**Kick-off: magazine carrier for electronics lines**

Our customers are integrators who equip electronics factories. They want a battery-driven automatic guided vehicle that carries one magazine of circuit boards between racks and machine ports, so that operators stop pushing carts. The integrator sets it up on site, and the plant's own technicians look after it.

What it has to do:
- Carry one magazine of up to 50 kg: 320 mm along the aisle, 355 mm across it, 565 mm high.
- Serve racks and ports on both sides of the aisle. Each has its own powered conveyor, at a height between 250 and 1,050 mm. Going from the lowest to the highest may take 10 s.
- Work in aisles where it can't turn round, and draw up to a port sideways.
- Travel at 45 m/min on the flat, climb the halls' 4° ramps, and stop within 10 mm of the code label on the floor at each port.
- Stay within 1.3 m long, 0.7 m wide and 1.9 m high, aerials included, and 240 kg empty.
- Run at 48 V like the rest of the customers' fleets, for an eight-hour shift. It may top up at stops, with nobody there to plug it in.
- Share the aisles with people, to ISO 3691-4, in areas protected against static to IEC 61340-5-1. A power failure must not drop the magazine, let it slide off or let the vehicle roll away.
- Let one technician with hand tools change the battery or a safety sensor while the vehicle stands on its wheels.

We expect to build 200 a year, and each may cost us €16,000 in parts and labour. We are a sheet-metal and machine shop. Our mill takes work up to 600 mm high, and two fitters will do the assembly.

---

**What one magazine asks of a narrow aisle**

1. **Load cases.** At the limits the vehicle weighs 240 + 50 = 290 kg. A 4° ramp pulls with 290 × 9.81 × sin 4° = 198 N, and 2% rolling resistance adds 57 N. The lift must exceed 800 mm / 10 s = 80 mm/s.

**Getting a belt down to 250 mm**

2. **Two towers with an open bay.** A scissor lift under the load loses: an 80 mm conveyor leaves 170 mm below it, and arms as long as the 470 mm bay rise only 470 × sin 70° = 440 mm a stage, so two stages would have to fold into that height, together with the chassis. So the lift stands in one tower, the battery and most of the controls in the other, and the magazine leaves on either side.

3. **Lift on one side only.** A second carriage in the other tower would end the cantilever, but needs another screw, two more rails and synchronising. The cost aim rules it out. The moving parts weigh about 25 kg, so the lift carries 75 × 9.81 = 736 N.
   - Two 12 mm S355 arms reach under the platform. A handover is the worst case: with the magazine's centre over a pulley, one arm takes 490 N × 399 / 348 + 123 N = 685 N. At its lowest screw hole that is 685 N × 276 mm = 189 N m, or about 70 MPa. S355 yields at 355, and with holes it bears a range of 90 two million times.
   - The mast is two 50 × 3 mm square tubes. With the belts at the top and the magazine centred it leans 124 N m × 0.94 m / (210 GPa × 208,500 mm⁴) = 0.0027 rad. The far belt sinks about 1.3 mm, and the arms add about 0.6 mm.

**Moving sideways without a wheel under the bay**

4. **Two steered, driven wheels, 750 mm apart under the towers.** A differential pair can't move sideways. In the middle, this 156 mm wheel would also meet the platform, whose pan comes down to 153 mm. Each wheel needs 128 N × 0.078 m = 10 N m; the hub drive gives 28. The grip needed is 255 / 820 = 0.31; polyurethane on a clean, dry floor has about 0.5. The brakes hold 2 × 0.5 N m × 25 / 0.078 m = 320 N, against 198 on the ramp.

5. **Sprung wheels between four unsprung swivel casters.** Four springs and the unit's own weight press each wheel down with 410 N. The foot of a ramp asks 127 × 877 / 1,004 × tan 4°, just under 8 mm; the travel is ±10 mm. Linear bushes on four 20 mm posts guide the unit, so traction doesn't bind it.

6. **Steering by ±95°.** A 100 W servo turns a C45 ring gear at 100:1 and gives 27 N m. Turning a standing wheel takes about 0.7 × 410 N × 13 mm = 4 N m. One crossed-roller ring carries load and tilt. The traction cables rise on the steering axis and twist over at least 570 mm: 95° / 0.57 m = 167°/m, for cable rated at 180.

**A lift that keeps its load when something breaks**

7. **Ball screw, 20 × 10 mm.** A toothed-belt hoist is cheaper, but one broken belt drops the load. The servo gives 1.27 N m × 2 × 2π / 10 mm × 0.85 = 1,350 N. A 5 N m brake sits on the screw itself, where the load asks under 1.2 N m, so it holds even if the motor's belt fails.

8. **A mast that needs no boring.** It is 1,100 mm tall, and the mill takes 600. The rail pads are ground in one plane after welding. Both bearing housings float 1 mm each way on their screws, and the carriage itself centres them. Two size 20 rails carry the 736 N × 303 mm = 223 N m, about 850 N a block with the magazine centred and under 2.5 kN in a handover, of some 17 kN rated.

**Handing over after a 10 mm stopping error**

9. **Two belts, not a telescopic fork.** The ports have their own conveyors, so no reach is needed. With friction of 0.3 the belts take 490 N × 0.3 × 20 mm = 2.9 N m; the gearmotor gives 4.

10. **Flared acetal guides.** They stand 330 mm apart and flare to 354 mm before their ends round off. That leaves 17 mm a side for a 320 mm magazine, so a 10 mm error is caught.

11. **Load stops that rise by spring.** Solenoids pull the pins down; without power they stand 16 mm above the belts. There are 370 mm between them for the 355 mm magazine.

**People, static and service**

12. **Protection.** Scanners stand on opposite corners, a safety edge runs round the base, and a light barrier along each sill watches the well. A stop button or the edge opens the contactors. Antistatic belts, dissipative guides, bonded covers and a drag wire are there to lead charge away.

13. **Supply.** A 48 V, 30 Ah battery slides out through the tower's door once two screws are undone. A wireless pad charges at 20 A. A camera in the well reads the floor labels.

14. **Cables.** Power and safety leads cross the base in separate ducts. A hanging energy chain feeds the platform.

**Making 200 a year without press tools**

- Chassis, mast and control frame: mostly laser-cut S235, sawn tube and bar, welded. Critical threads and seats follow in jigs.
- Covers: 1.5 mm DC01, laser-cut, bent or rolled; the flat end covers are 3 mm 5052. The other base covers form one welded hood with 1.5 mm of room round the chassis.
- Carriage, sprung and side plates: laser-cut 6061, milled only at fits and sunk heads. Motor mount and nut block: milled.
- Bearing housings: turned C45. Gears: turned and hobbed.
- Tower caps and side panels: vacuum-formed ABS; both towers share the tools.
- Lamp housings, lenses and scanner roofs: injection moulded, with draft.
- Bought: drives, casters, bearings, rails, screw, belts, battery, sensors and controls.

**Assembly for two fitters**

1. Weld and coat the chassis; fit casters and posts.
2. Build each drive unit on the bench and lift it onto its posts; then fit camera and ducts.
3. Lower the hood; fit end covers, lamps and safety edge.
4. Build the mast with rails, screw and carriage, set the housings, bolt it on and add the arms.
5. Lower the lift tower's shell; fit its rear cover and cap.
6. Bolt on the wired control frame and lower its shell; fit battery, scanners, door and cap.
7. Build the conveyor, set it on the arms and cover it.
8. Try every input, test the stop circuit and load the lift to 75 kg.

**Check against the brief**

- Magazine, 50 kg: met; lift, arms and conveyor have the margins above.
- Heights 250 to 1,050 mm: met, with 15 mm of overrun at each end. The sag is to be measured.
- Height change in 10 s: met; 8 s at 100 mm/s, plus 0.2 s for the ramps.
- Both sides, sideways approach: met.
- 45 m/min: met; 50.
- 4° ramps: met. At a crest the middle sinks up to 17.5 mm of the safety edge's 22, so a rough crest may touch and stop the vehicle. The halls' crests must be measured, and the edge and the hood's lower rim, which is only 2 mm above it, set higher if 4.5 mm won't do.
- Stop within 10 mm: to be tested.
- Size: met; 1,150 × 600 × 1,640 mm with aerials.
- Mass: met on an estimate of 190 kg; to be weighed.
- 48 V: met. Eight-hour shift: to be tested. The battery alone gives 1,440 Wh / 8 h = 180 W. The electronics are rated at about 85 W; the drives' and brakes' share has to be worked out.
- ISO 3691-4: missed. The scanners look out over 260 mm up and miss the standard's 200 mm body lying on the floor, so they must hang lower, upside down above the casters, where two lamps and both corner sensors are now, and far enough out to look along two sides; then to be tested. Their brackets, the slots in the hood and new places for lamps and corner sensors have to be worked out. This change isn't in the model that follows yet; it holds up its release.
- IEC 61340-5-1: to be tested. Plain acetal would charge as magazines rub on it, so the guides, their blocks and the wear strips are of a dissipative grade, which costs more. Even at 10⁹ Ω to the frame, a magazine of about 100 pF loses 99% of its charge in 4.6 × 10⁹ Ω × 100 pF = 0.46 s.
- Power failure: met on the move and at rest by wheel brakes, screw brake and sprung stops. A failure in mid-handover, with the magazine over a stop, is to be tested.
- Service: met for the battery, which leaves through the door, and for the scanners, which lift out once their roofs are off, and must still do so from lower down. Met for the light barriers in the well too: the nuts of their heads lie behind the hood, out of reach, so each head sits on a small plate, screwed on from the well. The plate brings nut and plug out through a 23 mm notch; the nut is 18 mm / cos 30° = 20.8 mm across its corners. The leads have 100 mm of slack for this. Not shown for the safety edge: its lead runs up behind the hood, and needs a plug within reach.
- 200 a year: the processes need few tools, but the assembly time isn't shown. Two fitters at about 1,700 hours a year have 17 hours between them for each vehicle; a first build must be timed.
- €16,000: not costed; parts and labour must be priced before release. The single lift, bent covers and unbored mast serve it.

Weak spots, of which the first two are still to be solved:
- The traction cables have little twist in reserve, 13°/m; they need a longer free run or a higher rating.
- The well and the windows under the towers stay open to dust; a shield that lets the hub drives swing has to be drawn.
- Sensor plugs of one kind fit each other's sockets; a swap shows in the final test. After a repair in the plant it may not, so the safety sensors' plugs are keyed, each to its own socket.
- Braking sideways with a raised load is limited. The brakes alone give 320 N / 240 kg = 1.3 m/s², and I estimate that casters lift at 1.8. This needs a test, and normal sideways ramps stay at 0.5. The safety controller allows sideways travel only with the platform low, which adds about 8 s before and after the highest port.

design.py (build123d, millimetres) builds the pieces and their assembly, and ends with product, the parts list, where each made piece names the folder of its shop programs. Its other words: bodies: what moves as one, the first standing still; joins: how the copies of a body hold; joints: a tree, each at 0 in the pose drawn; stops: copies that meet at the end of a range; couples: gears, screws, belts and cables; rolls: how it runs on the floor; springs: their two ends; cables: drawn only; order: each copy with the way it comes from, and how far; show: about six seconds of the product at work; along: threaded on before the wire is fixed; carries: the load of its use; yearly: how many are made in a year; spec: the ratings, loads, sizes and flows of such a product; drives: what moves each axis; tools: tool points with their payload. Part 1 of 6:

FILE: design.py
"""Twin-tower PCB magazine carrier: two steered wheels, a ball-screw lift and a two-strand conveyor."""

import math
from functools import cache

from build123d import *


# ---- Base and its covers
SKIN, BEND_R = 1.5, 1.5
BASE_X, BASE_Y, BASE_R = 555, 280, 70
SKIRT_Z, BUMPER_Z, BUMPER_OUT = 24, 52, 20
HOOD_GAP = 1.5  # all round between the welded hood and the welded chassis
HATCH_T, HATCH_GAP = SKIN + HOOD_GAP, 1
DECK_Z, DECK_T = 254, 8
BASE_Z = DECK_Z + SKIN
WELL_X, WELL_Z = 222, 125
STEP_X, STEP_Z = 246, 190
LINER_Y, HATCH_Y = 190, 150
NOSE_X, NOSE_Y, NOSE_Z = 522, 65, 228
LAMP_Z, LAMP_H, LAMP_ARC = 140, 22, 72
CORNER_Z, CORNER_R, CORNER_OUT = 192, 60, BASE_R + SKIN
SCANNER_X, SCANNER_Y, SCANNER_Z = 500, 212, 200
SOLE_T, SOLE_EAR_Y, SOLE_EAR_W = 3, 41, 14  # the plate under each scanner
SILL_SLOT_X, SILL_SLOT_Y = 195, 210
ROOF_Z, ROOF_T, ROOF_WALL, SHELF_T = 328, 12, 2.5, 4

# ---- Chassis
FLOOR_Z, FLOOR_T, PLATE_T = 30, 3, 5
FLOOR_TOP = FLOOR_Z + FLOOR_T
WEB_Y, BULKHEAD_X, WINDOW_Y = 144, 238, 118
BEAM_X = BASE_X - HATCH_T - PLATE_T
ARCH_X, ARCH_Z = (270, 475), 132
COVER_POST_X, COVER_POST_T, DUCT_Y, OUTRIGGER_X = 205, 12, 232, 410
COVER_POST_Y = BASE_Y - SKIN - COVER_POST_T / 2
WEB_WAY_X, WEB_WAY_Z, BUMPER_LEAD_X, BUMPER_LEAD_Z = 160, 55, 340, 36
CASTER_X, CASTER_Y, CASTER_H, CASTER_D, CASTER_TRAIL, PAD_T = 482, 216, 98, 75, 20, 8
CAMERA_Z, CAMERA_H = 102, 36
CAMERA_PLUG_Z = CAMERA_Z + CAMERA_H - 8
EARTH_LUG_T, EARTH_LUG_L, EARTH_LUG_D = 0.8, 15, 4  # DIN 46234 ring terminal

# ---- Drive units
PIVOT_X, WHEEL_D, WHEEL_W, RIM_D = 375, 156.4, 38, 132
BRACKET_Y, BRACKET_T = 21, 12
MODULE, RING_TEETH, PINION_TEETH, PINION_ANGLE = 2, 90, 18, 64
GEAR_Z, GEAR_W, SLEW_Z, SLEW_H = 162, 16, 180, 15
SPRUNG_Z, SPRUNG_T, SPRING_TRAVEL = 193, 12, 10  # the foot of a 4 degree ramp asks 7.7 mm
SPRUNG_TOP = SPRUNG_Z + SPRUNG_T
POST_X, POST_Y, POST_D, POST_SEAT, POST_WASHER = 105, 116, 20, 1, (9, 28, 3)
BUSH_D, BUSH_L, BUSH_FLANGE, BUSH_SQUARE, BUSH_CIRCLE = 32, 80, 8, 42, 43  # LMKC20L linear ball bushing
BUSH_Z = SPRUNG_Z - (BUSH_L + BUSH_FLANGE) / 2
POST_Z, BUMP_Z = BUSH_Z - SPRING_TRAVEL, BUSH_Z + BUSH_L + SPRING_TRAVEL
POST_L = DECK_Z - DECK_T + POST_SEAT - POST_Z
# Four springs of 67 N and the unit's weight put 410 N on each wheel; the casters keep three fifths of the empty vehicle.
SPRING_D, SPRING_WIRE, SPRING_COILS, SPRING_FREE = 40, 2.8, 4, 63
SPRING_L = DECK_Z - DECK_T - SPRUNG_TOP
STOP_R, STOP_ANGLE, STEER_RANGE = 74, 106, 95
GEARHEAD_CIRCLE, GUARD_D, GUARD_BORE, GUARD_FLOOR, GUARD_GAP = 34, 70, 45, 3, 2
HOME_H = 12
# The traction cables are clipped twice to the ring gear and once to the tower's panel. Between, 570 mm or more twist freely: 95 degrees are 167 a metre, of the 180 that robot cable bears.
PAIR_D, CABLE_WAY_W, CABLE_WAY_YS, CABLE_POST_T, CLIP_T = 12, 15, (12, 48), 2, 1
GEAR_CLIP_Y, POST_CLIP_Z, PANEL_CLIP_ZS, CLIP_STANDOFF = 71, 215, (750, 720), 10

# ---- Towers
HEIGHT, TOWER_IN, TOWER_OUT, TOWER_Y, TOWER_R = 1500, 235, 450, 200, 30
SEAM_X, LIP_Y, CAP_Z, CAP_T, DOOR_Z = 398.5, 155, 1468, 3, 346
PANEL_X, PANEL_Z, PANEL_L, PANEL_W, PANEL_H, PANEL_T = 320, 863, 1034, 124, 14, 2
SLOT_W, SLOT_TOP, RIB_Y, RIB_H, RIB_T = 30, 1286, 140, 10, 3
VENT_PITCH, VENT_Z, GRILLE_X, GRILLE_Z = 20, 1412, 318, 306
HINGE_X, HINGE_Y, HINGE_L, HINGE_LIFT, HINGE_ZS = 408, -201, 114, 14, (460, 741, 1369)
SCREEN_Z, SCREEN_W, SCREEN_H, BUTTON_Y, BUTTON_PITCH = 1275, 170, 165, 138, 64
LATCH_Y, LATCH_Z, CAM_Z, PENDANT_Z, PORT_Z = 110, 932, 985, 828, 308
CAM_W, CAM_T, CAM_RAMP, DOOR_SQUEEZE, HOLDER_T, PENDANT_X, PENDANT_T = 14, 3, 15, 1, 2, 455, 34
SIDE_STOP_Z, LINK_Z, EYE_Z, RADIO_XS, RADIO_Z = 1332, 1180, 412, (250, 389), 448
SEAM_W, SEAM_DEPTH, CAP_PLAY = 1.5, 1, 0.2  # a cap sits on the shell's flange; its trimmed rim stays clear
LOOM_D, LOOM_YS, LOOM_Z, LOOM_DROP, LOOM_STANDOFF = 14, (-38, -178), 1130, 230, 30  # the door's leads hang between a clip on the door and one on the shell
FOOT_T = 10
FOOT_TOP = DECK_Z + FOOT_T

# ---- Control frame
COLUMN_X, COLUMN_Y, COLUMN_W, COLUMN_TOP = 260, 165, 30, 1280
TIE_T, TIE_H, TIE_Y, PANEL_SHEET = 10, 25, 187, 2
LUG_W, CONTROL_LUG_Y, LUG_END = 12, 164, SEAM_X - SKIN
CONTROL_TIE_X, CONTROL_TIE_ZS = COLUMN_X + COLUMN_W / 2 + TIE_T / 2, (645, 1260)
CONTROL_FACE = CONTROL_TIE_X + TIE_T / 2 + PANEL_SHEET
BATTERY_X, BATTERY_SIZE, TRAY_Z, TRAY_T, TRAY_LIP = 320, (140, 256, 248), 378, 2, 22  # the tray lies above the plinth and the steering motor
BATTERY_BACK, BATTERY_FRONT = (BATTERY_X + i * BATTERY_SIZE[0] / 2 for i in (-1, 1))
BATTERY_PLUG = (BATTERY_FRONT + 9, -103, TRAY_Z + 220)
IO_BOARD_SIZE, LAMP_BOARD_SIZE, BOARD_T = (130, 100), (76, 18), 1.6

# ---- Lift
# A limit sensor switches 3 mm past the range, and the driver stops from 100 mm/s in 10.5 mm more, short of the buffers.
# The peak thrust and the load squeeze the buffers less than 5 mm; at first touch the blocks have 15 mm of rail left, and the belly pan as much over the camera.
BELT_Z, LIFT_RANGE, LIMIT_PAST, OVERRUN = 950, (250, 1050), 3, 15
PLATFORM_LOW = 300  # the platform-low sensor sees the carriage from the lower buffers up to this belt height
CARRIAGE_X, CARRIAGE_T, CARRIAGE_ZS, BLOCK_ZS = -260, 15, (44, 264), (88, 220)
CARRIAGE_BACK = CARRIAGE_X - CARRIAGE_T
RAIL_X, RAIL_Y, RAIL_Z, RAIL_L, RAIL_PITCH = CARRIAGE_BACK - 30, 110, 269, 1070, 60
RAIL_PAD_T, MAST_W, HEAD_Z, HEAD_T = 7.6, 50, 1344, 10  # the pads are 8 mm bar, ground after welding
HEAD_TOP = HEAD_Z + HEAD_T
MAST_X = RAIL_X - RAIL_PAD_T - MAST_W / 2
LIFT_TIE_X, LIFT_TIE_ZS = MAST_X - MAST_W / 2 - TIE_T / 2, (450, 1150)
LIFT_FACE = LIFT_TIE_X - TIE_T / 2 - PANEL_SHEET
SCREW_X, SCREW_LEAD, NUT_Z, NUT_BLOCK_H = -303, 10, 134, 40
TOP_BEARING_Z, FOOT_BEARING_Z, BEARING_W = HEAD_TOP - 12, FOOT_TOP + 6, 11
PILOT_PLAY, SPIGOT_H, CAP_H = 0.03, 2, 10
# The welded mast isn't bored. Both bearing housings float 1 mm each way on their screws and stand on shims: the carriage centres each in turn, and the shims square it.
NECK_D, NECK_GAP, FLOAT_HOLE, FLOAT_SEAT, SHIM = 44, 3, 7, (13, 6.5), (6, 12, 1)
HOUSING_TOP = TOP_BEARING_Z + 2 * BEARING_W + SPIGOT_H
BRAKE_Z, BRAKE_D, BRAKE_H, BRAKE_PILOT, BRAKE_CIRCLE, BRAKE_HUB_H = HOUSING_TOP + CAP_H, 84, 18, 47, 76, 16
SHOULDER_Z, SCREW_KEY_L = BRAKE_Z + 3, 36
LIFT_PULLEY_Z = SHOULDER_Z + BRAKE_HUB_H + 9
LIFT_CENTRES, MOTOR_FACE_Z, MOUNT_H, MOUNT_SLOT = 83.5, HEAD_TOP + 32, 40, 14
MOTOR_X = SCREW_X - LIFT_CENTRES
ARM_Y, ARM_T, ARM_TIP, ARM_ROOT_H, ARM_TIP_H = 174, 12, 170, 50, 18
BUFFER_H, SCREW_END_D, LIMIT_H = LIFT_RANGE[0] - OVERRUN + CARRIAGE_ZS[0] - FOOT_TOP, 12, 13
LOOP_D, LOOP_X, LOOP_YS, CLIP_Z = 9, CARRIAGE_X + 13, (70, -56), 182
CHAIN_W, CHAIN_H, CHAIN_ZS, CHAIN_LINK, CHAIN_END_L, ANCHOR_T = 16.5, 15, (770, 108), 14, 42, 3  # its ends: on the mast, on the carriage
BELT_GUARD_XS, BELT_GUARD_Y, BELT_GUARD_FOOT, BELT_GUARD_TOP = (-424, -254), 59, 86, LIFT_PULLEY_Z + 26

# ---- Platform; heights count from the top of the belts
PLATFORM_X, PLATFORM_Y, PLATFORM_H, SIDE_T, SIDE_TOP = 200, 255, 80, 12, -6
SIDE_X = PLATFORM_X - SIDE_T
STRAND_X, STRAND_W, STRAND_T, PULLEY_Y, PULLEY_D = 150, 25, 2.5, 225, 39
AXLE_Z = -STRAND_T - PULLEY_D / 2
BAR_W, BAR_H, BED_L, BED_T, STRIP_T, STRIP_LIP = 30, 15, 400, 12, 5, 1.5
BAR_TOP, BED_TOP, COVER_TOP, COVER_X = BAR_H - PLATFORM_H, -STRAND_T - STRIP_T, -4, 134
GUIDE_X, GUIDE_OUT, GUIDE_Y, GUIDE_TOP = 165, 218, 262, 16
GUIDE_BLOCK_X, GUIDE_BLOCK_TOP, POST_TOP, POST_SHEET, PLATFORM_WAY_Z = 194, 48, 124, 4, -52
GEARMOTOR_X, GEARMOTOR_CENTRES, GEARMOTOR_DIP, GEARMOTOR_D = 70, 67.5, 12, 12
SHAFT_D, SHAFT_SEAT, SMALL_PULLEY_D, SMALL_BELT_W = 15, 5, 27.4, 16
APRON_TOP, SHOULDER_X, APRON_SCREW_X = -25, 115, 175
GEARMOTOR_Y = PULLEY_Y - GEARMOTOR_CENTRES * math.cos(math.radians(GEARMOTOR_DIP))
GEARMOTOR_Z = AXLE_Z - GEARMOTOR_CENTRES * math.sin(math.radians(GEARMOTOR_DIP))
SMALL_PULLEY_X, LOAD_STOP_X, LOAD_STOP_Y, LOAD_STOP_STROKE = GEARMOTOR_X + 20, -88, 190, 20
SOLENOID_W, SOLENOID_H = 40, 58

# ---- Threads and keys
PITCH = {3: 0.5, 4: 0.7, 5: 0.8, 6: 1, 8: 1.25}
CLEARANCE = {3: 3.4, 4: 4.5, 5: 5.5, 6: 6.6, 8: 9}
COUNTERBORE = {4: 8, 5: 10, 6: 11}
WASHER = {5: (5.3, 10, 1), 6: (6.4, 12, 1.6)}  # ISO 7089
KEY = {10: (3, 1.4), 12: (4, 1.8), 14: (5, 2.3), 15: (5, 2.3)}  # DIN 6885: width, depth in the hub
KEY_L, KEY_SEAT = 16, {12: 2.5, 15: 3}
CLINCH_HOLE = 5.4
TIGHT, FREE, SEAT = -0.02, 0.02, -0.01  # on a hole: its pin is pressed in, or slips in; a bearing's K7 seat
LEAD_IN = 0.5

UP, DOWN, FORE, AFT, FAR, NEAR = (0, 0, 1), (0, 0, -1), (1, 0, 0), (-1, 0, 0), (0, 1, 0), (0, -1, 0)
SIGNS = (-1, 1)
CUT = Mode.SUBTRACT


# ---- Places
def at(x, y, z, way=UP, along=None):
    """A place whose z axis points that way."""
    return Location(Plane((x, y, z), x_dir=along or (UP if way[2] == 0 else FORE), z_dir=way))


def sunk(places, depth):
    return [p * Pos(0, 0, -depth) for p in places]


def within(frames, places):
    return [f * p for f in frames for p in places]


def ring(circle, count, z=0, way=UP, start=0):
    turns = [math.radians(start + 360 * k / count) for k in range(count)]
    return [at(circle / 2 * math.cos(t), circle / 2 * math.sin(t), z, way) for t in turns]


def grid(x, y, z=0, way=UP):
    return [at(i * x, j * y, z, way) for i in SIGNS for j in SIGNS]


def pair(x, z=0, way=UP):
    return [at(i * x, 0, z, way) for i in SIGNS]


def clip_seats(clips, standoff=0):
    """Where the P-clips' screws, or their standoffs, go in."""
    return sunk(within(clips, [CLIP_SCREW]), CLIP_T + standoff)


HERE = Location()
ENDS = [HERE, Rot(0, 0, 180)]  # control end, lift end
REAR = ENDS[1]
CORNERS = [Pos(i * (BASE_X - BASE_R), j * (BASE_Y - BASE_R), 0) * Rot(0, 0, math.degrees(math.atan2(j, i))) for i, j in ((1, 1), (-1, -1), (1, -1), (-1, 1))]
LAMPS = [c * at(0, 0, LAMP_Z, FORE, FAR) for c in CORNERS]
LAMP_BACK = 50
LAMP_SCREWS = pair(33, LAMP_BACK - BOARD_T, DOWN)
HOOD_SCREWS = [at(i * COVER_POST_X, -BASE_Y, WELL_Z - 12, NEAR) for i in SIGNS]
COVER_POST_SCREWS = [at(i * COVER_POST_X, -COVER_POST_Y, FLOOR_Z, DOWN) for i in SIGNS]
SKIRT_SCREW = at(BASE_X - BASE_R - 5, -BASE_Y, 75, NEAR, AFT)  # earth point of the hood
FLOOR_EARTHS = within(ENDS, [at(200, -105, FLOOR_Z, DOWN, AFT)]) + [at(-60, 100, FLOOR_TOP, UP, AFT)]  # for the hood's two leads and the drag wire
HATCH_SCREWS = [at(BASE_X, j * 130, z, FORE) for j in SIGNS for z in (82, 200)]
EARTH_LUG_MOUTH = at(EARTH_LUG_L, 0, (EARTH_LUG_D + EARTH_LUG_T) / 2, FORE)
SILL_EYES = [at(i * 285, -BASE_Y, 98, NEAR) for i in SIGNS]
WELL_EYES = [at(i * (WELL_X - SKIN), 14 - BASE_Y, WELL_Z + 20, (-i, 0, 0), FAR) for i in SIGNS]  # a beam along each sill stops the lift
EYE_PLATE_SCREWS = [at(18, j * 10, 0) for j in SIGNS]
CASTERS = [Pos(i * CASTER_X, j * CASTER_Y, 0) for i in (1, -1) for j in (1, -1)]
CASTER_AXLE = at(-CASTER_TRAIL, 0, CASTER_D / 2, FAR)
CASTER_SCREWS = grid(26, 26, CASTER_H - 4, DOWN)
SCANNER = Pos(SCANNER_X, SCANNER_Y, SCANNER_Z)
SCANNER_SCREWS, SOLE_SCREWS = pair(20, -SOLE_T, DOWN), [at(0, j * SOLE_EAR_Y, 0) for j in SIGNS]
SCANNER_BRACKET_SCREWS = [at(SCANNER_X + x, WEB_Y + PLATE_T + 3, 168, FAR) for x in (-12, 22)]
CAMERA_SCREWS = pair(27, CAMERA_Z - 2, DOWN)
CAMERA_BRACKET_SCREWS = [at(0, j * 62, FLOOR_TOP + 2) for j in SIGNS]
GYRO = at(110, 0, FLOOR_TOP, UP, FAR)
WEB_WAY = at(-WEB_WAY_X, WEB_Y, WEB_WAY_Z, NEAR)
DUCT_SCREWS = [at(i * 150, DUCT_Y, FLOOR_TOP + 2) for i in SIGNS]

DRIVES = [e * Pos(PIVOT_X, 0, 0) for e in ENDS]
AXLE = at(0, 0, WHEEL_D / 2, FAR, FORE)
PINION = ring(MODULE * (RING_TEETH + PINION_TEETH), 1, start=PINION_ANGLE)[0]
PINION_TURNED = PINION * Rot(0, 0, PINION_ANGLE + 180 - 180 / PINION_TEETH)  # a gap faces the ring gear
POSTS = grid(POST_X, POST_Y)
BUSH_SCREWS = ring(BUSH_CIRCLE, 4, SPRUNG_Z - BUSH_FLANGE, DOWN, 45)
HUB_SCREWS = ring(114.5, 4, BRACKET_Y + BRACKET_T + 13, start=45)  # the hub drive's flange
RIM_SCREWS = ring(78, 6, -WHEEL_W / 2, DOWN)
FORK_SCREWS = [at(i * x, BRACKET_Y + BRACKET_T / 2, GEAR_Z + GEAR_W) for i in SIGNS for x in (38, 58)]
FORK_DOWELS = [at(i * 22, BRACKET_Y + BRACKET_T / 2, GEAR_Z) for i in SIGNS]
SLEW_INNER_SCREWS = ring(65, 8, SLEW_Z + SLEW_H, start=22.5)  # CRBD 05515 crossed-roller ring
SLEW_OUTER_SCREWS = ring(105, 8, SLEW_Z, DOWN, 22.5)
STEER_MOTOR_SCREWS = within([PINION], ring(GEARHEAD_CIRCLE, 4, SPRUNG_Z, DOWN, 45))
GUARD, GUARD_SCREWS = PINION * Rot(0, 0, PINION_ANGLE), ring(58, 4, SPRUNG_TOP, start=-PINION_ANGLE)[:2]
STEER_PIN = ring(2 * STOP_R, 1, start=-90)[0]
GEAR_CLIP, POST_CLIP = at(0, GEAR_CLIP_Y, GEAR_Z - CLIP_STANDOFF, DOWN), at(0, -PAIR_D / 2 - CLIP_T, POST_CLIP_Z, FAR, FORE)
CABLE_POST_SCREWS = [at(4, y, GEAR_Z - CABLE_POST_T, DOWN) for y in (-42, -56)]
STEER_STOPS = [ring(2 * STOP_R, 1, start=-90 + i * STOP_ANGLE)[0] for i in SIGNS]

FOOT_BOLTS = {x: [at(x, j * y, FOOT_TOP) for j in SIGNS] for x, y in ((255, 138), (318, 178), (378, 178))}
CONTROL_BOLTS, MAST_BOLTS = FOOT_BOLTS[318] + FOOT_BOLTS[378], within([REAR], FOOT_BOLTS[255] + FOOT_BOLTS[378])
FOOT_DOWELS = [at(348, j * 178, FOOT_TOP, UP, FAR) for j in SIGNS]  # one in a hole of the foot, one in a slot
TIES = [Pos(CONTROL_TIE_X, 0, z) for z in CONTROL_TIE_ZS] + [Pos(LIFT_TIE_X, 0, z) * REAR for z in LIFT_TIE_ZS]
CONTROL_LUGS, LIFT_LUGS = ([at(LUG_END, j * y, z, FORE) for z in zs for j in SIGNS] for y, zs in ((CONTROL_LUG_Y, CONTROL_TIE_ZS), (TIE_Y - LUG_W / 2, LIFT_TIE_ZS)))
TIE_FACE_SCREWS = [at(TIE_T / 2 + PANEL_SHEET, j * 60, 0, FORE) for j in SIGNS]
STRAP_SCREWS = [at(BATTERY_FRONT + TRAY_T, j * 25, TRAY_Z - 18, FORE) for j in SIGNS]

RAIL_SCREWS = [at(RAIL_X, 0, RAIL_Z + RAIL_L % RAIL_PITCH / 2 + RAIL_PITCH * k, FORE) for k in range(RAIL_L // RAIL_PITCH + 1)]
RAIL_PINS = [Pos(0, 12, 0) * p for p in RAIL_SCREWS[::4]]  # each rail is pushed against its row of pins
RAIL_SIDES = [Pos(0, j * RAIL_Y, 0) for j in SIGNS]
SCREW_AXIS, MOTOR_AXIS = Pos(SCREW_X, 0, 0), Pos(MOTOR_X, 0, 0)
TOP_HOUSING_SCREWS = ring(66, 4, BRAKE_Z, start=45)
BRAKE_SCREWS, BRAKE_WAY = ring(BRAKE_CIRCLE, 3, BRAKE_Z + BRAKE_H), at(SCREW_X - 40, 40, HEAD_TOP)
FOOT_HOUSING_SCREWS = ring(58, 4, FOOT_TOP + 6, start=45)
LIFT_MOTOR_SCREWS = ring(70, 4, MOTOR_FACE_Z - 8, DOWN, 45)  # 60 mm servo face
MOUNT_SCREWS = grid(20, 44, HEAD_TOP + MOUNT_H)
BUFFERS = [at(CARRIAGE_X - CARRIAGE_T / 2, j * 48, z, way) for z, way in ((FOOT_TOP, UP), (HEAD_Z, DOWN)) for j in SIGNS]
LOW_LIMIT_Z, HIGH_LIMIT_Z = (end + edge + k * LIMIT_PAST for end, edge, k in zip(LIFT_RANGE, CARRIAGE_ZS, SIGNS))
LIFT_SENSORS = [at(MAST_X, RAIL_Y + MAST_W / 2, z, FAR, FORE) for z in (LOW_LIMIT_Z, PLATFORM_LOW + CARRIAGE_ZS[0], HIGH_LIMIT_Z)]
LIFT_SENSOR_SCREWS = pair(10, LIMIT_H)
BELT_GUARD_SCREWS = [at(MAST_X, j * (BELT_GUARD_FOOT - 7), HEAD_TOP + SKIN) for j in SIGNS]
GLAND = at(LOOP_X - 3, LOOP_YS[0] - 2, HEAD_TOP)
CLIP, CLIP_SCREW = at(CARRIAGE_X, -RAIL_Y, CLIP_Z, FORE, DOWN), at(12, 0, CLIP_T)
FIXED_END, MOVING_END = (at(LOOP_X, y - j * CHAIN_H / 2, z, (0, j, 0)) for y, z, j in zip(LOOP_YS, CHAIN_ZS, SIGNS))
CHAIN_SCREWS = [at(CHAIN_LINK + x, 0, 3) for x in (7, 21)]
ANCHOR_SCREWS = [at(CARRIAGE_X + ANCHOR_T, LOOP_YS[1] - 22, (MOVING_END * p).position.Z, FORE) for p in CHAIN_SCREWS]
PLATFORM = Pos(0, 0, BELT_Z)
BLOCKS = [at(CARRIAGE_BACK, j * RAIL_Y, z, FORE) for j in SIGNS for z in BLOCK_ZS]
BLOCK_SCREWS = grid(18, 16, CARRIAGE_T)  # size 20 guide block
NUT_SCREWS = [ring(47, 1, NUT_Z - 10, DOWN, a)[0] for a in (45, 135, 225, 315)]  # DIN 69051 flange
NUT_BLOCK_SCREWS = [at(CARRIAGE_X, j * 32, NUT_Z + z, FORE) for j in SIGNS for z in (10, 30)]
ARM_SCREWS = [at(CARRIAGE_X - CARRIAGE_T / 2, j * (ARM_Y + ARM_T / 2), z, (0, j, 0)) for j in SIGNS for z in (64, 154, 244)]
ARM_PINS = [at(CARRIAGE_X - CARRIAGE_T / 2, j * (ARM_Y - ARM_T / 2), z, (0, j, 0)) for j in SIGNS for z in BLOCK_ZS]  # one in a hole of each arm, one in a slot

BARS = [Pos(0, j * ARM_Y, 0) for j in SIGNS]
BAR_SCREWS = pair(128, BAR_TOP)
BAR_END_SCREWS = [at(PLATFORM_X, j * 8, BAR_TOP - BAR_H / 2, FORE) for j in SIGNS]
BED_SCREWS = [at(PLATFORM_X, y, BED_TOP - BED_T / 2, FORE) for y in (-140, 0, 140)]
STRIP_SCREWS = [at(STRAND_X, y, -STRAND_T) for y in (-170, 0, 170)]
GUIDE_SCREWS = [at(GUIDE_BLOCK_X, j * 185, GUIDE_TOP) for j in SIGNS]
GUIDE_BLOCK_SCREWS = [at(GUIDE_BLOCK_X, j * 92, GUIDE_BLOCK_TOP) for j in SIGNS]
EDGE_EYES = [at(GUIDE_BLOCK_X, j * 140, GUIDE_TOP, UP, FAR) for j in SIGNS]
EDGE_EYE_SCREWS = pair(14, 28)
LOAD_POSTS = [Pos(i * GUIDE_BLOCK_X, 0, GUIDE_BLOCK_TOP) for i in (1, -1)]
LOAD_POST_SCREWS = [at(0, j * 20, POST_SHEET) for j in (1, 2)]
LOAD_EYE = at(0, 0, 46, NEAR)
LOAD_EYE_SCREWS = pair(13, -POST_SHEET, DOWN)
APRON_SCREWS = [at(i * APRON_SCREW_X, j * PLATFORM_Y, -62, (0, j, 0)) for j in SIGNS for i in SIGNS]
APRON_EYES = [at(j * 60, j * PLATFORM_Y, -52, (0, j, 0), FORE) for j in SIGNS]
PAN_SCREWS = [at(SIDE_X + SIDE_T / 2, y, -PLATFORM_H - SKIN, DOWN) for y in (-225, 0, 225)]
DECK_EYE = at(0, 0, COVER_TOP)
SHAFT = at(0, PULLEY_Y, AXLE_Z, FORE, DOWN)
STRAND_PULLEYS = [at(i * (STRAND_X - STRAND_W / 2 - 1), PULLEY_Y, AXLE_Z, (i, 0, 0), DOWN) for i in (1, -1)]
SMALL_PULLEYS = [at(SMALL_PULLEY_X, y, z, FORE, DOWN) for y, z in ((PULLEY_Y, AXLE_Z), (GEARMOTOR_Y, GEARMOTOR_Z))]
SHAFT_BEARINGS = [at(i * SIDE_X, PULLEY_Y, AXLE_Z, (i, 0, 0)) for i in (1, -1)]
IDLERS = [at(i * SIDE_X, -PULLEY_Y, AXLE_Z, (-i, 0, 0)) for i in (1, -1)]
IDLER_W = STRAND_W + 1
IDLER_Z = SIDE_X - STRAND_X - IDLER_W / 2
GEARMOTOR = at(GEARMOTOR_X, GEARMOTOR_Y, GEARMOTOR_Z, FORE, DOWN)
GEARMOTOR_SCREWS = ring(35, 4, 3, start=45)
GEARMOTOR_BRACKET_SCREWS = [at(GEARMOTOR_X + x, ARM_Y + y, BAR_TOP + 3) for x, y in ((15, 7), (43, -7))]  # either side of the belt
LOAD_STOPS = [at(LOAD_STOP_X, j * LOAD_STOP_Y, BAR_TOP, UP, (j, 0, 0)) for j in SIGNS]
LOAD_STOP_SCREWS = [at(i * 27, ARM_Y - LOAD_STOP_Y, 3) for i in SIGNS]
JUNCTION = at(34, -ARM_Y, BAR_TOP)
PLATFORM_WAYS = [at(PLATFORM_X, y, PLATFORM_WAY_Z, FORE) for y in (0, -ARM_Y)]

PANELS = [at(PANEL_X, j * TOWER_Y, PANEL_Z, (0, j, 0)) for j in SIGNS]
SIDE_STOP, SIDE_LINK, SIDE_EYE = (at(z - PANEL_Z, 0, PANEL_H) for z in (SIDE_STOP_Z, LINK_Z, EYE_Z))
LINK_SCREWS = [at(38, j * 18, 0) for j in SIGNS]
CAP_SCREWS = [at(TOWER_IN + 15, j * 100, HEIGHT) for j in SIGNS]
ANTENNAS = [at(298, y, HEIGHT) for y in (-95, 15)]
WALL_SCREWS = [at(TOWER_IN, j * 100, DECK_Z + FOOT_T / 2, AFT) for j in SIGNS]
COVER_SCREWS = [at(TOWER_OUT, j * 166, z, FORE) for j in SIGNS for z in (366, 1440)]
PORT = at(TOWER_OUT, 0, PORT_Z, FORE)
PORT_SCREWS = [at(24, j * 16, 0) for j in SIGNS]
ROOF_SCREWS = [at(x, y, ROOF_Z - SHELF_T, DOWN) for x, y in ((461, 140), (430, 240))]
RADIO_SCREWS = [at(x, TOWER_Y, RADIO_Z + k * 34, FAR) for x in RADIO_XS for k in SIGNS]
GROMMET = at(370, TOWER_Y, 300, FAR)
HINGES = [Pos(HINGE_X, HINGE_Y, z) for z in HINGE_ZS]
SCREEN = at(TOWER_OUT, 0, SCREEN_Z, FORE)
SCREEN_CLAMPS = [Rot(0, 0, a) * Pos(SCREEN_H / 2 - 20, 0, -35) for a in (0, 180)]
DOOR_STOP, *SELECTORS = (at(TOWER_OUT, -BUTTON_Y, SCREEN_Z + k * BUTTON_PITCH, FORE) for k in (1, 0, -1))
DOOR_BUTTONS = [at(TOWER_OUT, BUTTON_Y, SCREEN_Z + k * BUTTON_PITCH, FORE) for k in (1, 0, -1)]
COVER_STOP, *COVER_BUTTONS = (at(TOWER_OUT, y, SIDE_STOP_Z, FORE) for y in (-110, 10, 90))
STOP_BUTTONS = [DOOR_STOP, REAR * COVER_STOP, *within(PANELS, [SIDE_STOP])]
BUTTONS = DOOR_BUTTONS + within([REAR], COVER_BUTTONS)
LATCH = at(TOWER_OUT, LATCH_Y, LATCH_Z, FORE)
CAM = at(SEAM_X - SKIN, LATCH_Y, CAM_Z, AFT, FAR)
LATCH_SCREWS = [at(x, 0, -21, DOWN) for x in (-50, 10)]
HOLDER_SCREWS = [at(TOWER_OUT + HOLDER_T, 0, PENDANT_Z + z, FORE) for z in (55, 113)]
MAGNETS = [at(TOWER_OUT + HOLDER_T, 0, PENDANT_Z + z, FORE) for z in (20, 85)]  # two, so that the pendant can't turn
DOOR_SCREW = at(TOWER_OUT, 153, 390, FORE)  # earth point of the door
LOOM_CLIPS = [at(TOWER_OUT - SKIN, LOOM_YS[0], LOOM_Z, AFT, FAR), at(SEAM_X + LOOM_STANDOFF, LOOM_YS[1], LOOM_Z, FORE, FAR)]
PANEL_CLIPS = [at(CONTROL_FACE + CLIP_STANDOFF, -146, PANEL_CLIP_ZS[0], FORE, FAR), at(LIFT_FACE - CLIP_STANDOFF, 128, PANEL_CLIP_ZS[1], AFT, NEAR)]
PANEL_EARTH = at(CONTROL_FACE - PANEL_SHEET, -138, 1118, AFT)  # for the door's lead
DOOR_RESTS = [at(SEAM_X, LIP_Y + 11, CAM_Z + k * 90, FORE) for k in SIGNS]

# Bought electronics with two mounting ears: length, width, height, and where each sits
MODULES = {
    "Servo driver": ((140, 90, 30), [at(CONTROL_FACE, j * 75, 860, FORE) for j in SIGNS] + [at(LIFT_FACE, y, z, AFT) for y, z in ((70, 580), (-70, 580), (-70, 1020))]),
    "Conveyor driver": ((96, 60, 26), [at(LIFT_FACE, 70, 1020, AFT)]),
    "Terminal block": ((90, 44, 28), [at(CONTROL_FACE, 110, 716, FORE), at(LIFT_FACE, 0, 800, AFT, FAR)]),
    "Safety relay": ((140, 56, 46), [at(CONTROL_FACE, 0, 860, FORE)]),
    "Safety terminal": ((110, 40, 26), [at(LIFT_FACE, -100, 840, AFT)]),
    "Converter": ((130, 96, 38), [at(CONTROL_FACE, -85, 1035, FORE)]),
    "Network switch": ((94, 70, 28), [at(CONTROL_FACE, -85, 1182, FORE)]),
    "Wi-Fi client": ((90, 76, 28), [at(CONTROL_FACE, 75, 1182, FORE)]),
    "Pendant receiver": ((70, 50, 24), [at(CONTROL_FACE, -6, 1182, FORE)]),
    "Computer": ((180, 110, 50), [at(CONTROL_FACE, 0, 1335, FORE, FAR)]),
    "Gyro": ((40, 40, 20), [GYRO]),
    "Junction box": ((140, 28, 44), [PLATFORM * JUNCTION]),
}
SOCKET_H, SOCKET_PITCH, TWO_ROWS = 4, 16, ("Safety relay", "Safety terminal", "Network switch")
JACKS = [at(k * SOCKET_PITCH, j * SOCKET_PITCH / 2, MODULES["Network switch"][0][2] + SOCKET_H) for j in SIGNS for k in (-1, 0, 1, 2)]  # RJ45
M8_SOCKETS = [at(18 * (k - 2.5), MODULES["Junction box"][0][1] / 2, z, FAR) for z in (13, 31) for k in range(6)]
EARS = {name: within(places, pair(size[0] / 2 + 6, 2)) for name, (size, places) in MODULES.items()}
FLOOR_SCREWS = CAMERA_BRACKET_SCREWS + within(ENDS, DUCT_SCREWS) + EARS["Gyro"]
DIN_RAIL = at(CONTROL_FACE, -35, 710, FORE, FAR)
DIN_SCREWS = pair(96, 1)
DIN_UNITS = {"Breaker": (36, [-68]), "Contactor": (45, [-25, 22]), "Charge fuse": (18, [56]), "Precharge relay": (18, [76])}
IO_BOARDS = [at(CONTROL_FACE + 6, 65, 1035, FORE, FAR), at(LIFT_FACE - 6, 0, 880, AFT, NEAR)]
IO_PLUGS = [(18 * (k - 2.5), j * 42) for j in SIGNS for k in range(6)]
IO_SCREWS = grid(IO_BOARD_SIZE[0] / 2 - 5, IO_BOARD_SIZE[1] / 2 - 5, BOARD_T)


# ---- Features
def block(x0, x1, y0, y1, z0, z1, mode=Mode.ADD):
    with Locations(((x0 + x1) / 2, (y0 + y1) / 2, (z0 + z1) / 2)):
        Box(abs(x1 - x0), abs(y1 - y0), abs(z1 - z0), mode=mode)


def rod(d, z0, z1, places=(HERE,), mode=Mode.ADD):
    with Locations(*sunk(places, -(z0 + z1) / 2)):
        Cylinder(d / 2, abs(z1 - z0), mode=mode)


def outline(points, plane=Plane.XY):
    """A closed sketch through (u, v) corners; a third number rounds that corner."""
    with BuildSketch(plane) as sketch:
        Polygon(*[p[:2] for p in points], align=None)
        for u, v, r in (p for p in points if len(p) == 3):
            fillet(sketch.vertices().sort_by_distance((u, v, 0))[0], r)
    return sketch.sketch


def prism(points, axis, start, end, mode=Mode.ADD):
    """Extrudes an outline along an axis: (y, z) along X, (x, z) along Y, (x, y) along Z."""
    plane, way = {"X": (Plane.YZ.offset(start), FORE), "Y": (Plane.XZ.offset(-start), FAR), "Z": (Plane.XY.offset(start), UP)}[axis]
    extrude(outline(points, plane), end - start, dir=way, mode=mode)


def rounded(u0, u1, v0, v1, r):
    return [(u0, v0, r), (u1, v0, r), (u1, v1, r), (u0, v1, r)]


def mirrored(half):
    """The whole of an outline that is symmetric about u = 0."""
    return half + [(-p[0], *p[1:]) for p in reversed(half)]


def pad(places, length, width, r, z0, z1, mode=Mode.ADD):
    """A block with round corners on each place; round ends where r is half the width."""
    for place in places:
        with BuildSketch(Plane(place * Pos(0, 0, z0))) as sketch:
            SlotOverall(length, width) if 2 * r == width else RectangleRounded(length, width, r)
        extrude(sketch.sketch, z1 - z0, mode=mode)


def bent(line, t, r=BEND_R):
    """The section of a bent sheet that lies left of the line; a third number is that bend's inside radius."""
    spots = [Vector(*p[:2]) for p in line]
    ways = [(b - a).normalized() for a, b in zip(spots, spots[1:])]
    one, other = [], []
    for k, spot in enumerate(spots):
        a, b = ways[max(k - 1, 0)], ways[min(k, len(ways) - 1)]
        across = spot + Vector(-a.Y - b.Y, a.X + b.X) * (t / (1 + a.dot(b)))
        inside, turn = (line[k][2] if len(line[k]) == 3 else r), a.cross(b).Z
        radii = ((), ()) if abs(turn) < 1e-9 else ((inside + t,), (inside,))[:: 1 if turn > 0 else -1]
        one.append((spot.X, spot.Y, *radii[0]))
        other.append((across.X, across.Y, *radii[1]))
    return one + other[::-1]


def turned(profile, mode=Mode.ADD):
    """Revolves (diameter, z) corners about Z; a third number chamfers that corner."""
    spots, points = [Vector(p[0] / 2, p[1]) for p in profile], []
    for k, spot in enumerate(spots):
        ends = [spot + (spots[(k + s) % len(spots)] - spot).normalized() * profile[k][2] for s in SIGNS] if len(profile[k]) == 3 else [spot]
        points += [(p.X, p.Y) for p in ends]
    revolve(outline(points, Plane.XZ), Axis.Z, mode=mode)


def hexagon(across, z0, z1):
    with BuildSketch(Plane.XY.offset(z0)) as sketch:
        RegularPolygon(across / 2, 6, major_radius=False)
    extrude(sketch.sketch, z1 - z0)


def drilled(places, d, depth):
    rod(d, -depth, 0, places, CUT)


def bored(place, d, depth):
    """A seat with its lead-in."""
    drilled([place], d, depth)
    with Locations(place):
        Cone(d / 2, d / 2 + LEAD_IN, LEAD_IN, align=(Align.CENTER, Align.CENTER, Align.MAX), mode=CUT)


def cleared(places, thread, depth):
    drilled(places, CLEARANCE[thread], depth)


def tapped(places, thread, depth, blind=False):
    drilled(places, thread, depth)
    if blind:
        drilled(places, thread - PITCH[thread], depth + 3 * PITCH[thread])


def counterbored(places, thread, depth, head):
    cleared(places, thread, depth)
    drilled(places, COUNTERBORE[thread], head)


def countersunk(places, thread, depth, extra=0):
    head = 2.24 * thread + 2 * extra
    cleared(places, thread, depth)
    with Locations(*places):
        Cone(thread / 2, head / 2, (head - thread) / 2, align=(Align.CENTER, Align.CENTER, Align.MAX), mode=CUT)


def keyway(bore, z0, z1):
    width, depth = KEY[bore]
    block(0, bore / 2 + depth, -width / 2, width / 2, z0, z1, CUT)


def key(shaft, z0, z1):
    width, depth = KEY[shaft]
    block(0, shaft / 2 + depth - 0.2, -width / 2, width / 2, z0, z1)


def set_screw(bore, z):
    """Where the M4x6 set screw of a hub sits, opposite the key."""
    return at(-bore / 2 - 6, 0, z, AFT)


def gear_outline(teeth, z, backlash=0.1):
    """Involute teeth of 20 degrees, the first one on +X."""
    pitch, pressure = MODULE * teeth / 2, math.radians(20)
    base, tip, root = pitch * math.cos(pressure), pitch + MODULE, pitch - 1.25 * MODULE
    involute = lambda a: math.tan(a) - a
    half = lambda r: (math.pi * MODULE / 2 - backlash) / (2 * pitch) + involute(pressure) - involute(math.acos(min(base / r, 1)))
    spot = lambda r, a: (r * math.cos(a), r * math.sin(a))
    flank, step = [max(base, root), pitch, tip], 2 * math.pi / teeth
    with BuildSketch(Plane.XY.offset(z)) as sketch:
        with BuildLine():
            for a in (k * step for k in range(teeth)):
                for s in SIGNS:
                    ThreePointArc(*[spot(r, a + s * half(r)) for r in flank])
                    if base > root:
                        Line(spot(root, a + s * half(root)), spot(base, a + s * half(base)))
                Line(spot(tip, a - half(tip)), spot(tip, a + half(tip)))
                Line(spot(root, a + half(root)), spot(root, a + step - half(root)))
        make_face()
    return sketch.sketch


# ---- Chassis: one weldment
def make_floor_plate():
    half = [(OUTRIGGER_X, SKIN + HOOD_GAP - BASE_Y, 5), (OUTRIGGER_X, 35 - BASE_Y, 5), (BULKHEAD_X + PLATE_T, 35 - BASE_Y, 15)]  # its outriggers back the bumper
    with BuildPart() as part:
        prism(mirrored(half + [(x, -y, r) for x, y, r in half[::-1]]), "Z", FLOOR_Z, FLOOR_TOP)
        rod(70, FLOOR_Z, FLOOR_TOP, mode=CUT)  # the camera looks through here
        drilled(sunk(FLOOR_SCREWS, 2), CLINCH_HOLE, FLOOR_T)
        cleared(FLOOR_EARTHS, 4, FLOOR_T)
        pad(within(ENDS, [Pos(0, -4, 0) * p * Rot(0, 0, 90) for p in COVER_POST_SCREWS]), 16, 5.5, 2.75, -FLOOR_T, 0, CUT)  # the cover posts slide out to meet the hood
    return part.part


def make_web():
    under, edge = DECK_Z - DECK_T, WELL_X - 2
    with BuildPart() as part:
        prism(mirrored([(ARCH_X[0], FLOOR_TOP), (ARCH_X[0], ARCH_Z, 8), (ARCH_X[1], ARCH_Z, 8), (ARCH_X[1], CASTER_H - 8), (BEAM_X, CASTER_H - 8), (BEAM_X, under),
                        (BULKHEAD_X, under), (BULKHEAD_X, STEP_Z - 2), (edge, STEP_Z - 2, 3), (edge, WELL_Z - 7, 10)]), "Y", WEB_Y, WEB_Y + PLATE_T)
        for i in SIGNS:
            pad([at(i * PIVOT_X, WEB_Y, 188, FAR, FORE)], 150, 50, 25, 0, PLATE_T, CUT)
        drilled([WEB_WAY], 20, PLATE_T)
        tapped(sunk(SCANNER_BRACKET_SCREWS, 3), 5, PLATE_T)
    return part.part


def make_bulkhead():
    with BuildPart() as part:
        block(BULKHEAD_X, BULKHEAD_X + PLATE_T, -WEB_Y, WEB_Y, FLOOR_TOP, DECK_Z - DECK_T)
        prism(mirrored([(WINDOW_Y, FLOOR_TOP), (WINDOW_Y, NOSE_Z, 4)]), "X", BULKHEAD_X, BULKHEAD_X + PLATE_T, CUT)
    return part.part


def make_deck_plate():
    under, wing = DECK_Z - DECK_T, TOWER_Y - 2
    half = [(BULKHEAD_X, 160), (302, 160, 5), (302, wing, 5), (396, wing, 5), (396, 156, 5), (BEAM_X, 156), (BEAM_X, NOSE_Y + 3), (495, NOSE_Y + 3, 8)]
    with BuildPart() as part:
        prism([(x, -y, *r) for x, y, *r in half] + half[::-1], "Z", under, DECK_Z)
        pad([Pos(350, 0, 0)], 180, 130, 25, under, DECK_Z, CUT)  # the traction cable rises here
        rod(66, under, DECK_Z, [DRIVES[0] * PINION], CUT)
        countersunk(sunk(within(DRIVES[:1], POSTS), -DECK_Z), 8, DECK_T)
        rod(POST_D + 2, under, under + POST_SEAT, within(DRIVES[:1], POSTS), CUT)  # seats of the posts, faced in one plane after welding
        tapped(sunk(sum(FOOT_BOLTS.values(), []), FOOT_T), 8, DECK_T)
        drilled(sunk(FOOT_DOWELS, FOOT_T), 8 + TIGHT, DECK_T)
    return part.part


def make_end_beam():
    with BuildPart() as part:  # its lower edge backs the bumper
        prism(mirrored([(165, SKIRT_Z + 2, 10), (205, CASTER_H - 8, 5), (205, CASTER_H + 20, 5), (162, 170, 20), (162, DECK_Z), (NOSE_Y + 3, DECK_Z), (NOSE_Y + 3, NOSE_Z - 5, 4)]), "X", BEAM_X, BEAM_X + PLATE_T)
        prism(rounded(-118, 118, 70, 200, 20), "X", BEAM_X, BEAM_X + PLATE_T, CUT)
        prism(rounded(-45, 45, FLOOR_TOP + 3, 80, 5), "X", BEAM_X, BEAM_X + PLATE_T, CUT)  # the traction motor swings by here
        tapped(sunk(HATCH_SCREWS, HATCH_T), 4, PLATE_T)
    return part.part


def make_caster_pad():
    web, beam = WEB_Y + PLATE_T - CASTER_Y, BEAM_X - CASTER_X
    with BuildPart() as part:
        prism([(ARCH_X[1] - CASTER_X + 2, web), (beam, web), (beam, 202 - CASTER_Y), (36, 38, 8), (-38, 38, 8), (-38, -34, 8)], "Z", -PAD_T / 2, PAD_T / 2)
        tapped([at(p.position.X, p.position.Y, PAD_T / 2) for p in CASTER_SCREWS], 8, PAD_T)
    return part.part


def make_cover_post():
    with BuildPart() as part:
        block(-10, 10, SKIN - BASE_Y, SKIN - BASE_Y + COVER_POST_T, FLOOR_TOP, WELL_Z - 3)
        tapped(sunk([Pos(COVER_POST_X, 0, 0) * HOOD_SCREWS[0]], SKIN), 4, COVER_POST_T)
        tapped(sunk([Pos(COVER_POST_X, 0, 0) * COVER_POST_SCREWS[0]], FLOOR_T), 4, 11, blind=True)
    return part.part


def make_scanner_bracket():
    web, top, tip = WEB_Y + PLATE_T, SCANNER_Z - SOLE_T, SCANNER_Y + SOLE_EAR_Y + 9
    with BuildPart() as part:
        prism(bent([(tip, top), (web, top), (web, 155)], 3, 3), "X", SCANNER_X - 32, SCANNER_X + 32)
        prism([(SCANNER_X + 8, tip), (SCANNER_X + 32, tip - 24), (SCANNER_X + 32, tip)], "Z", top - 3, top, CUT)  # clears the hood's corner
        cleared(SCANNER_BRACKET_SCREWS, 5, 3)
        rod(7.3, 0, 3, within([SCANNER], SCANNER_SCREWS), CUT)  # the heads of the scanner's own screws locate it here
        drilled(sunk(within([SCANNER], SOLE_SCREWS), SOLE_T), CLINCH_HOLE, 3)
    return part.part


def make_scanner_sole():
    with BuildPart() as part:  # its ears are screwed down from above, so it lifts out with the scanner once the roof is off
        pad([HERE], 64, 56, 8, -SOLE_T, 0)
        pad([HERE], SOLE_EAR_W, 2 * SOLE_EAR_Y + SOLE_EAR_W, 5, -SOLE_T, 0)
        cleared(SCANNER_SCREWS + SOLE_SCREWS, 4, SOLE_T)
    return part.part


def make_camera_bracket():
    with BuildPart() as part:
        prism(bent([(75, FLOOR_TOP + 2), (48, FLOOR_TOP + 2), (48, CAMERA_Z), (-48, CAMERA_Z), (-48, FLOOR_TOP + 2), (-75, FLOOR_TOP + 2)], 2, 2), "X", -38, 38)
        rod(40, CAMERA_Z - 2, CAMERA_Z, mode=CUT)
        cleared(CAMERA_SCREWS + CAMERA_BRACKET_SCREWS, 4, 2)
    return part.part


# ---- Base covers
def rolled_window(centre, r, arc, z, height):
    """An opening that is cut in the flat, in a corner that is then rolled about the centre."""
    section = outline(rounded(r - 3, r + 2, z - height / 2, z + height / 2, 1), Plane(centre * Rot(0, 0, -arc / 2) * Location(Plane.XZ)))
    revolve(section, Axis(centre.position, UP), arc, mode=CUT)

def make_side_cover():
    r = BASE_R - SKIN
    with BuildPart() as part:
        prism(bent([(-BASE_X, 0), (-BASE_X, -BASE_Y, r), (BASE_X, -BASE_Y, r), (BASE_X, 0)], SKIN), "Z", SKIRT_Z, DECK_Z)
        block(-BASE_X, BASE_X, -HATCH_Y, 0, BUMPER_Z, DECK_Z, CUT)
        prism(mirrored([(WELL_X, WELL_Z, 1.5), (WELL_X, STEP_Z, 3), (STEP_X, STEP_Z, 1.5), (STEP_X, DECK_Z)]), "Y", -BASE_Y, -BASE_Y + SKIN, CUT)
        for corner in CORNERS[1:3]:
            rolled_window(corner, BASE_R, LAMP_ARC, LAMP_Z, LAMP_H)
        rod(8, BASE_R - 3, BASE_R + 1, [CORNERS[1] * at(0, 0, CORNER_Z + 24, FORE)], CUT)  # lead of the corner sensor
        pad(HOOD_SCREWS, 7, 4.5, 2.25, -SKIN, 0, CUT)
        cleared([SKIRT_SCREW], 4, SKIN)
        drilled(SILL_EYES, 12.3, SKIN)
        drilled([at(-BUMPER_LEAD_X, -BASE_Y, BUMPER_LEAD_Z, NEAR)], 8, SKIN)  # the bumper's lead
    return part.part


def scanner_way(size, z0, z1):
    """The scanner, its plug and its sole lift out through this, and a straight driver reaches the sole's screws."""
    pad([Pos(SCANNER_X, SCANNER_Y, 0)], size, size, 8, z0, z1, CUT)
    pad([Pos(SCANNER_X, SCANNER_Y, 0)], SOLE_EAR_W + 3, 2 * SOLE_EAR_Y + SOLE_EAR_W + 3, 6, z0, z1, CUT)
    pad([Pos(SCANNER_X - 35, SCANNER_Y, 0)], 18, 16, 3, z0, z1, CUT)


def make_top_cover():
    opening = TOWER_Y - 4
    x, y = BASE_X - BASE_R, BASE_Y - BASE_R
    corner = [(x, BASE_Y), (x, y + CORNER_OUT), (x + CORNER_OUT, y + CORNER_OUT, CORNER_R), (x + CORNER_OUT, y), (BASE_X, y)]
    half = [(STEP_X, opening), (STEP_X, BASE_Y), *corner, (BASE_X, NOSE_Y), (NOSE_X, NOSE_Y)]
    with BuildPart() as part:
        prism([(TOWER_OUT - 4, opening, TOWER_R - 4), *half, *[(x, -y, *r) for x, y, *r in half[::-1]], (TOWER_OUT - 4, -opening, TOWER_R - 4)], "Z", DECK_Z, BASE_Z)
        scanner_way(71, DECK_Z, BASE_Z)
    return part.part


def make_well_liner():
    with BuildPart() as part:
        prism(bent(mirrored([(STEP_X, DECK_Z), (STEP_X, STEP_Z), (WELL_X, STEP_Z), (WELL_X, WELL_Z)]), SKIN), "Y", -BASE_Y + SKIN, -LINER_Y)
        pad([p * Pos(-6.5, 0, 0) for p in WELL_EYES], 36, 23, 11.5, -2 * SKIN, -SKIN, CUT)  # notches that let the heads' nuts and plugs by
        drilled(sunk(within(WELL_EYES, EYE_PLATE_SCREWS), SKIN), CLINCH_HOLE, SKIN)
        pad([at(i * SILL_SLOT_X, -SILL_SLOT_Y, WELL_Z) for i in SIGNS], 26, 12, 6, -SKIN, 0, CUT)
    return part.part


def make_eye_plate():
    with BuildPart() as part:  # unscrewed from the well, it brings head, nut and plug out; the lead behind it has 100 mm of slack
        pad([Pos(6.5, 0, 0)], 38, 32, 3, -SKIN, 0)
        drilled([HERE], 12.3, SKIN)
        cleared(EYE_PLATE_SCREWS, 4, SKIN)
    return part.part


def make_end_cover():
    side, top, nose = HATCH_Y - HATCH_GAP, DECK_Z - HATCH_GAP, NOSE_Y + HATCH_GAP
    with BuildPart() as part:
        prism(mirrored([(side, BUMPER_Z + HATCH_GAP, 2), (side, top, 2), (nose, top), (nose, NOSE_Z - 2 - HATCH_GAP)]), "X", BASE_X - HATCH_T, BASE_X)
        drilled(HATCH_SCREWS, 5, HATCH_T)
    return part.part


NOSE_LINE = [(BASE_X, NOSE_Z), (519, BASE_Z + 10), (500, BASE_Z + 2)]


def make_nose():
    """The sloped facet at the top of each end."""
    with BuildPart() as part:
        prism(bent(NOSE_LINE, SKIN), "Y", SKIN - NOSE_Y, NOSE_Y - SKIN)
    return part.part


def make_nose_cheek():
    with BuildPart() as part:
        prism([(BASE_X, NOSE_Z - 2), (BASE_X, BASE_Z), (529, BASE_Z), (*NOSE_LINE[1], 3), NOSE_LINE[2], (500, BASE_Z), (NOSE_X + 0.5, BASE_Z), (NOSE_X + 0.5, DECK_Z - 4), (BASE_X - 7, NOSE_Z - 2)], "Y", -SKIN / 2, SKIN / 2)
    return part.part


def make_corner_cap():
    with BuildPart() as part:
        prism(bent([(CORNER_OUT, 0), (CORNER_OUT, CORNER_OUT, CORNER_R - SKIN), (0, CORNER_OUT)], SKIN), "Z", CORNER_Z, DECK_Z)
        rod(4, BASE_R + 2, BASE_R + 10, [Rot(0, 0, 45) * at(0, 0, DECK_Z - 10, FORE)], CUT)  # vents the pocket behind it in the coating oven
    return part.part


CAP_WINDOW = Rot(0, 0, 45) * at(BASE_R, 0, CORNER_Z + 24, FORE, FAR)


def make_sensor_cap():
    with BuildPart() as part:
        add(make_corner_cap())
        rolled_window(Pos(CORNER_OUT - CORNER_R, CORNER_OUT - CORNER_R, 0) * Rot(0, 0, 45), CORNER_R, 35, CAP_WINDOW.position.Z, 19)
    return part.part


LENS_L, LENS_H, LENS_T, LAMP_RIM = 92, 24, 2.5, 2
LAMP_AXIS = [Rot(90, 0, 0)]


def lamp_strip(length, height, r0, r1):
    """A round-ended strip on the corner radius, about Y, with its middle on +Z."""
    with BuildPart() as part:
        with BuildSketch(Plane.XY.offset(r1)):
            SlotOverall(length, height)
        extrude(amount=30, dir=DOWN, taper=-1)
        rod(2 * r1, -height, height, LAMP_AXIS, Mode.INTERSECT)
        rod(2 * r0, -height, height, LAMP_AXIS, CUT)
    return part.part


def make_lamp_housing():
    with BuildPart() as part:
        for boss in sunk(LAMP_SCREWS, BOARD_T):
            with BuildSketch(Plane.XY.offset(LAMP_BACK)) as sketch, Locations((boss.position.X, 0)):
                Circle(3)
            extrude(sketch.sketch, BASE_R - LAMP_BACK, taper=-1)
        rod(2 * BASE_R + LAMP_RIM, -LAMP_H, LAMP_H, LAMP_AXIS, Mode.INTERSECT)
        add(lamp_strip(LENS_L + 8, LENS_H + 6, BASE_R, BASE_R + LAMP_RIM))
        fillet([e for e in part.edges() if e.bounding_box().size.X < 8 and e.bounding_box().max.Y < 4 > -e.bounding_box().min.Y and 0.3 < e.bounding_box().size.Y and e.center().Z > LAMP_BACK + 5], 0.8)
        pad([HERE], 54, LAMP_H - 5, 3, LAMP_BACK, BASE_R + 3, CUT)
        with Locations(*sunk(LAMP_SCREWS, BOARD_T + 5)):
            Cone(1.08, 1.2, 10, mode=CUT)
    return part.part


def make_lamp_lens():
    with BuildPart() as part:  # colourless, so that green and red both pass
        add(lamp_strip(LENS_L, LENS_H, BASE_R + LAMP_RIM, BASE_R + LAMP_RIM + LENS_T))
    return part.part


def make_lamp_board():
    with BuildPart() as part:
        pad([HERE], *LAMP_BOARD_SIZE, 2, 0, BOARD_T)
        drilled([at(p.position.X, 0, BOARD_T) for p in LAMP_SCREWS], 3.2, BOARD_T)
    return part.part


ROOF_PLAN = [(TOWER_OUT, 112, 4), (BASE_X, 160, 30), (BASE_X, BASE_Y, BASE_R), (410, BASE_Y, 30), (410, TOWER_Y, 4), (TOWER_OUT, TOWER_Y, TOWER_R)]
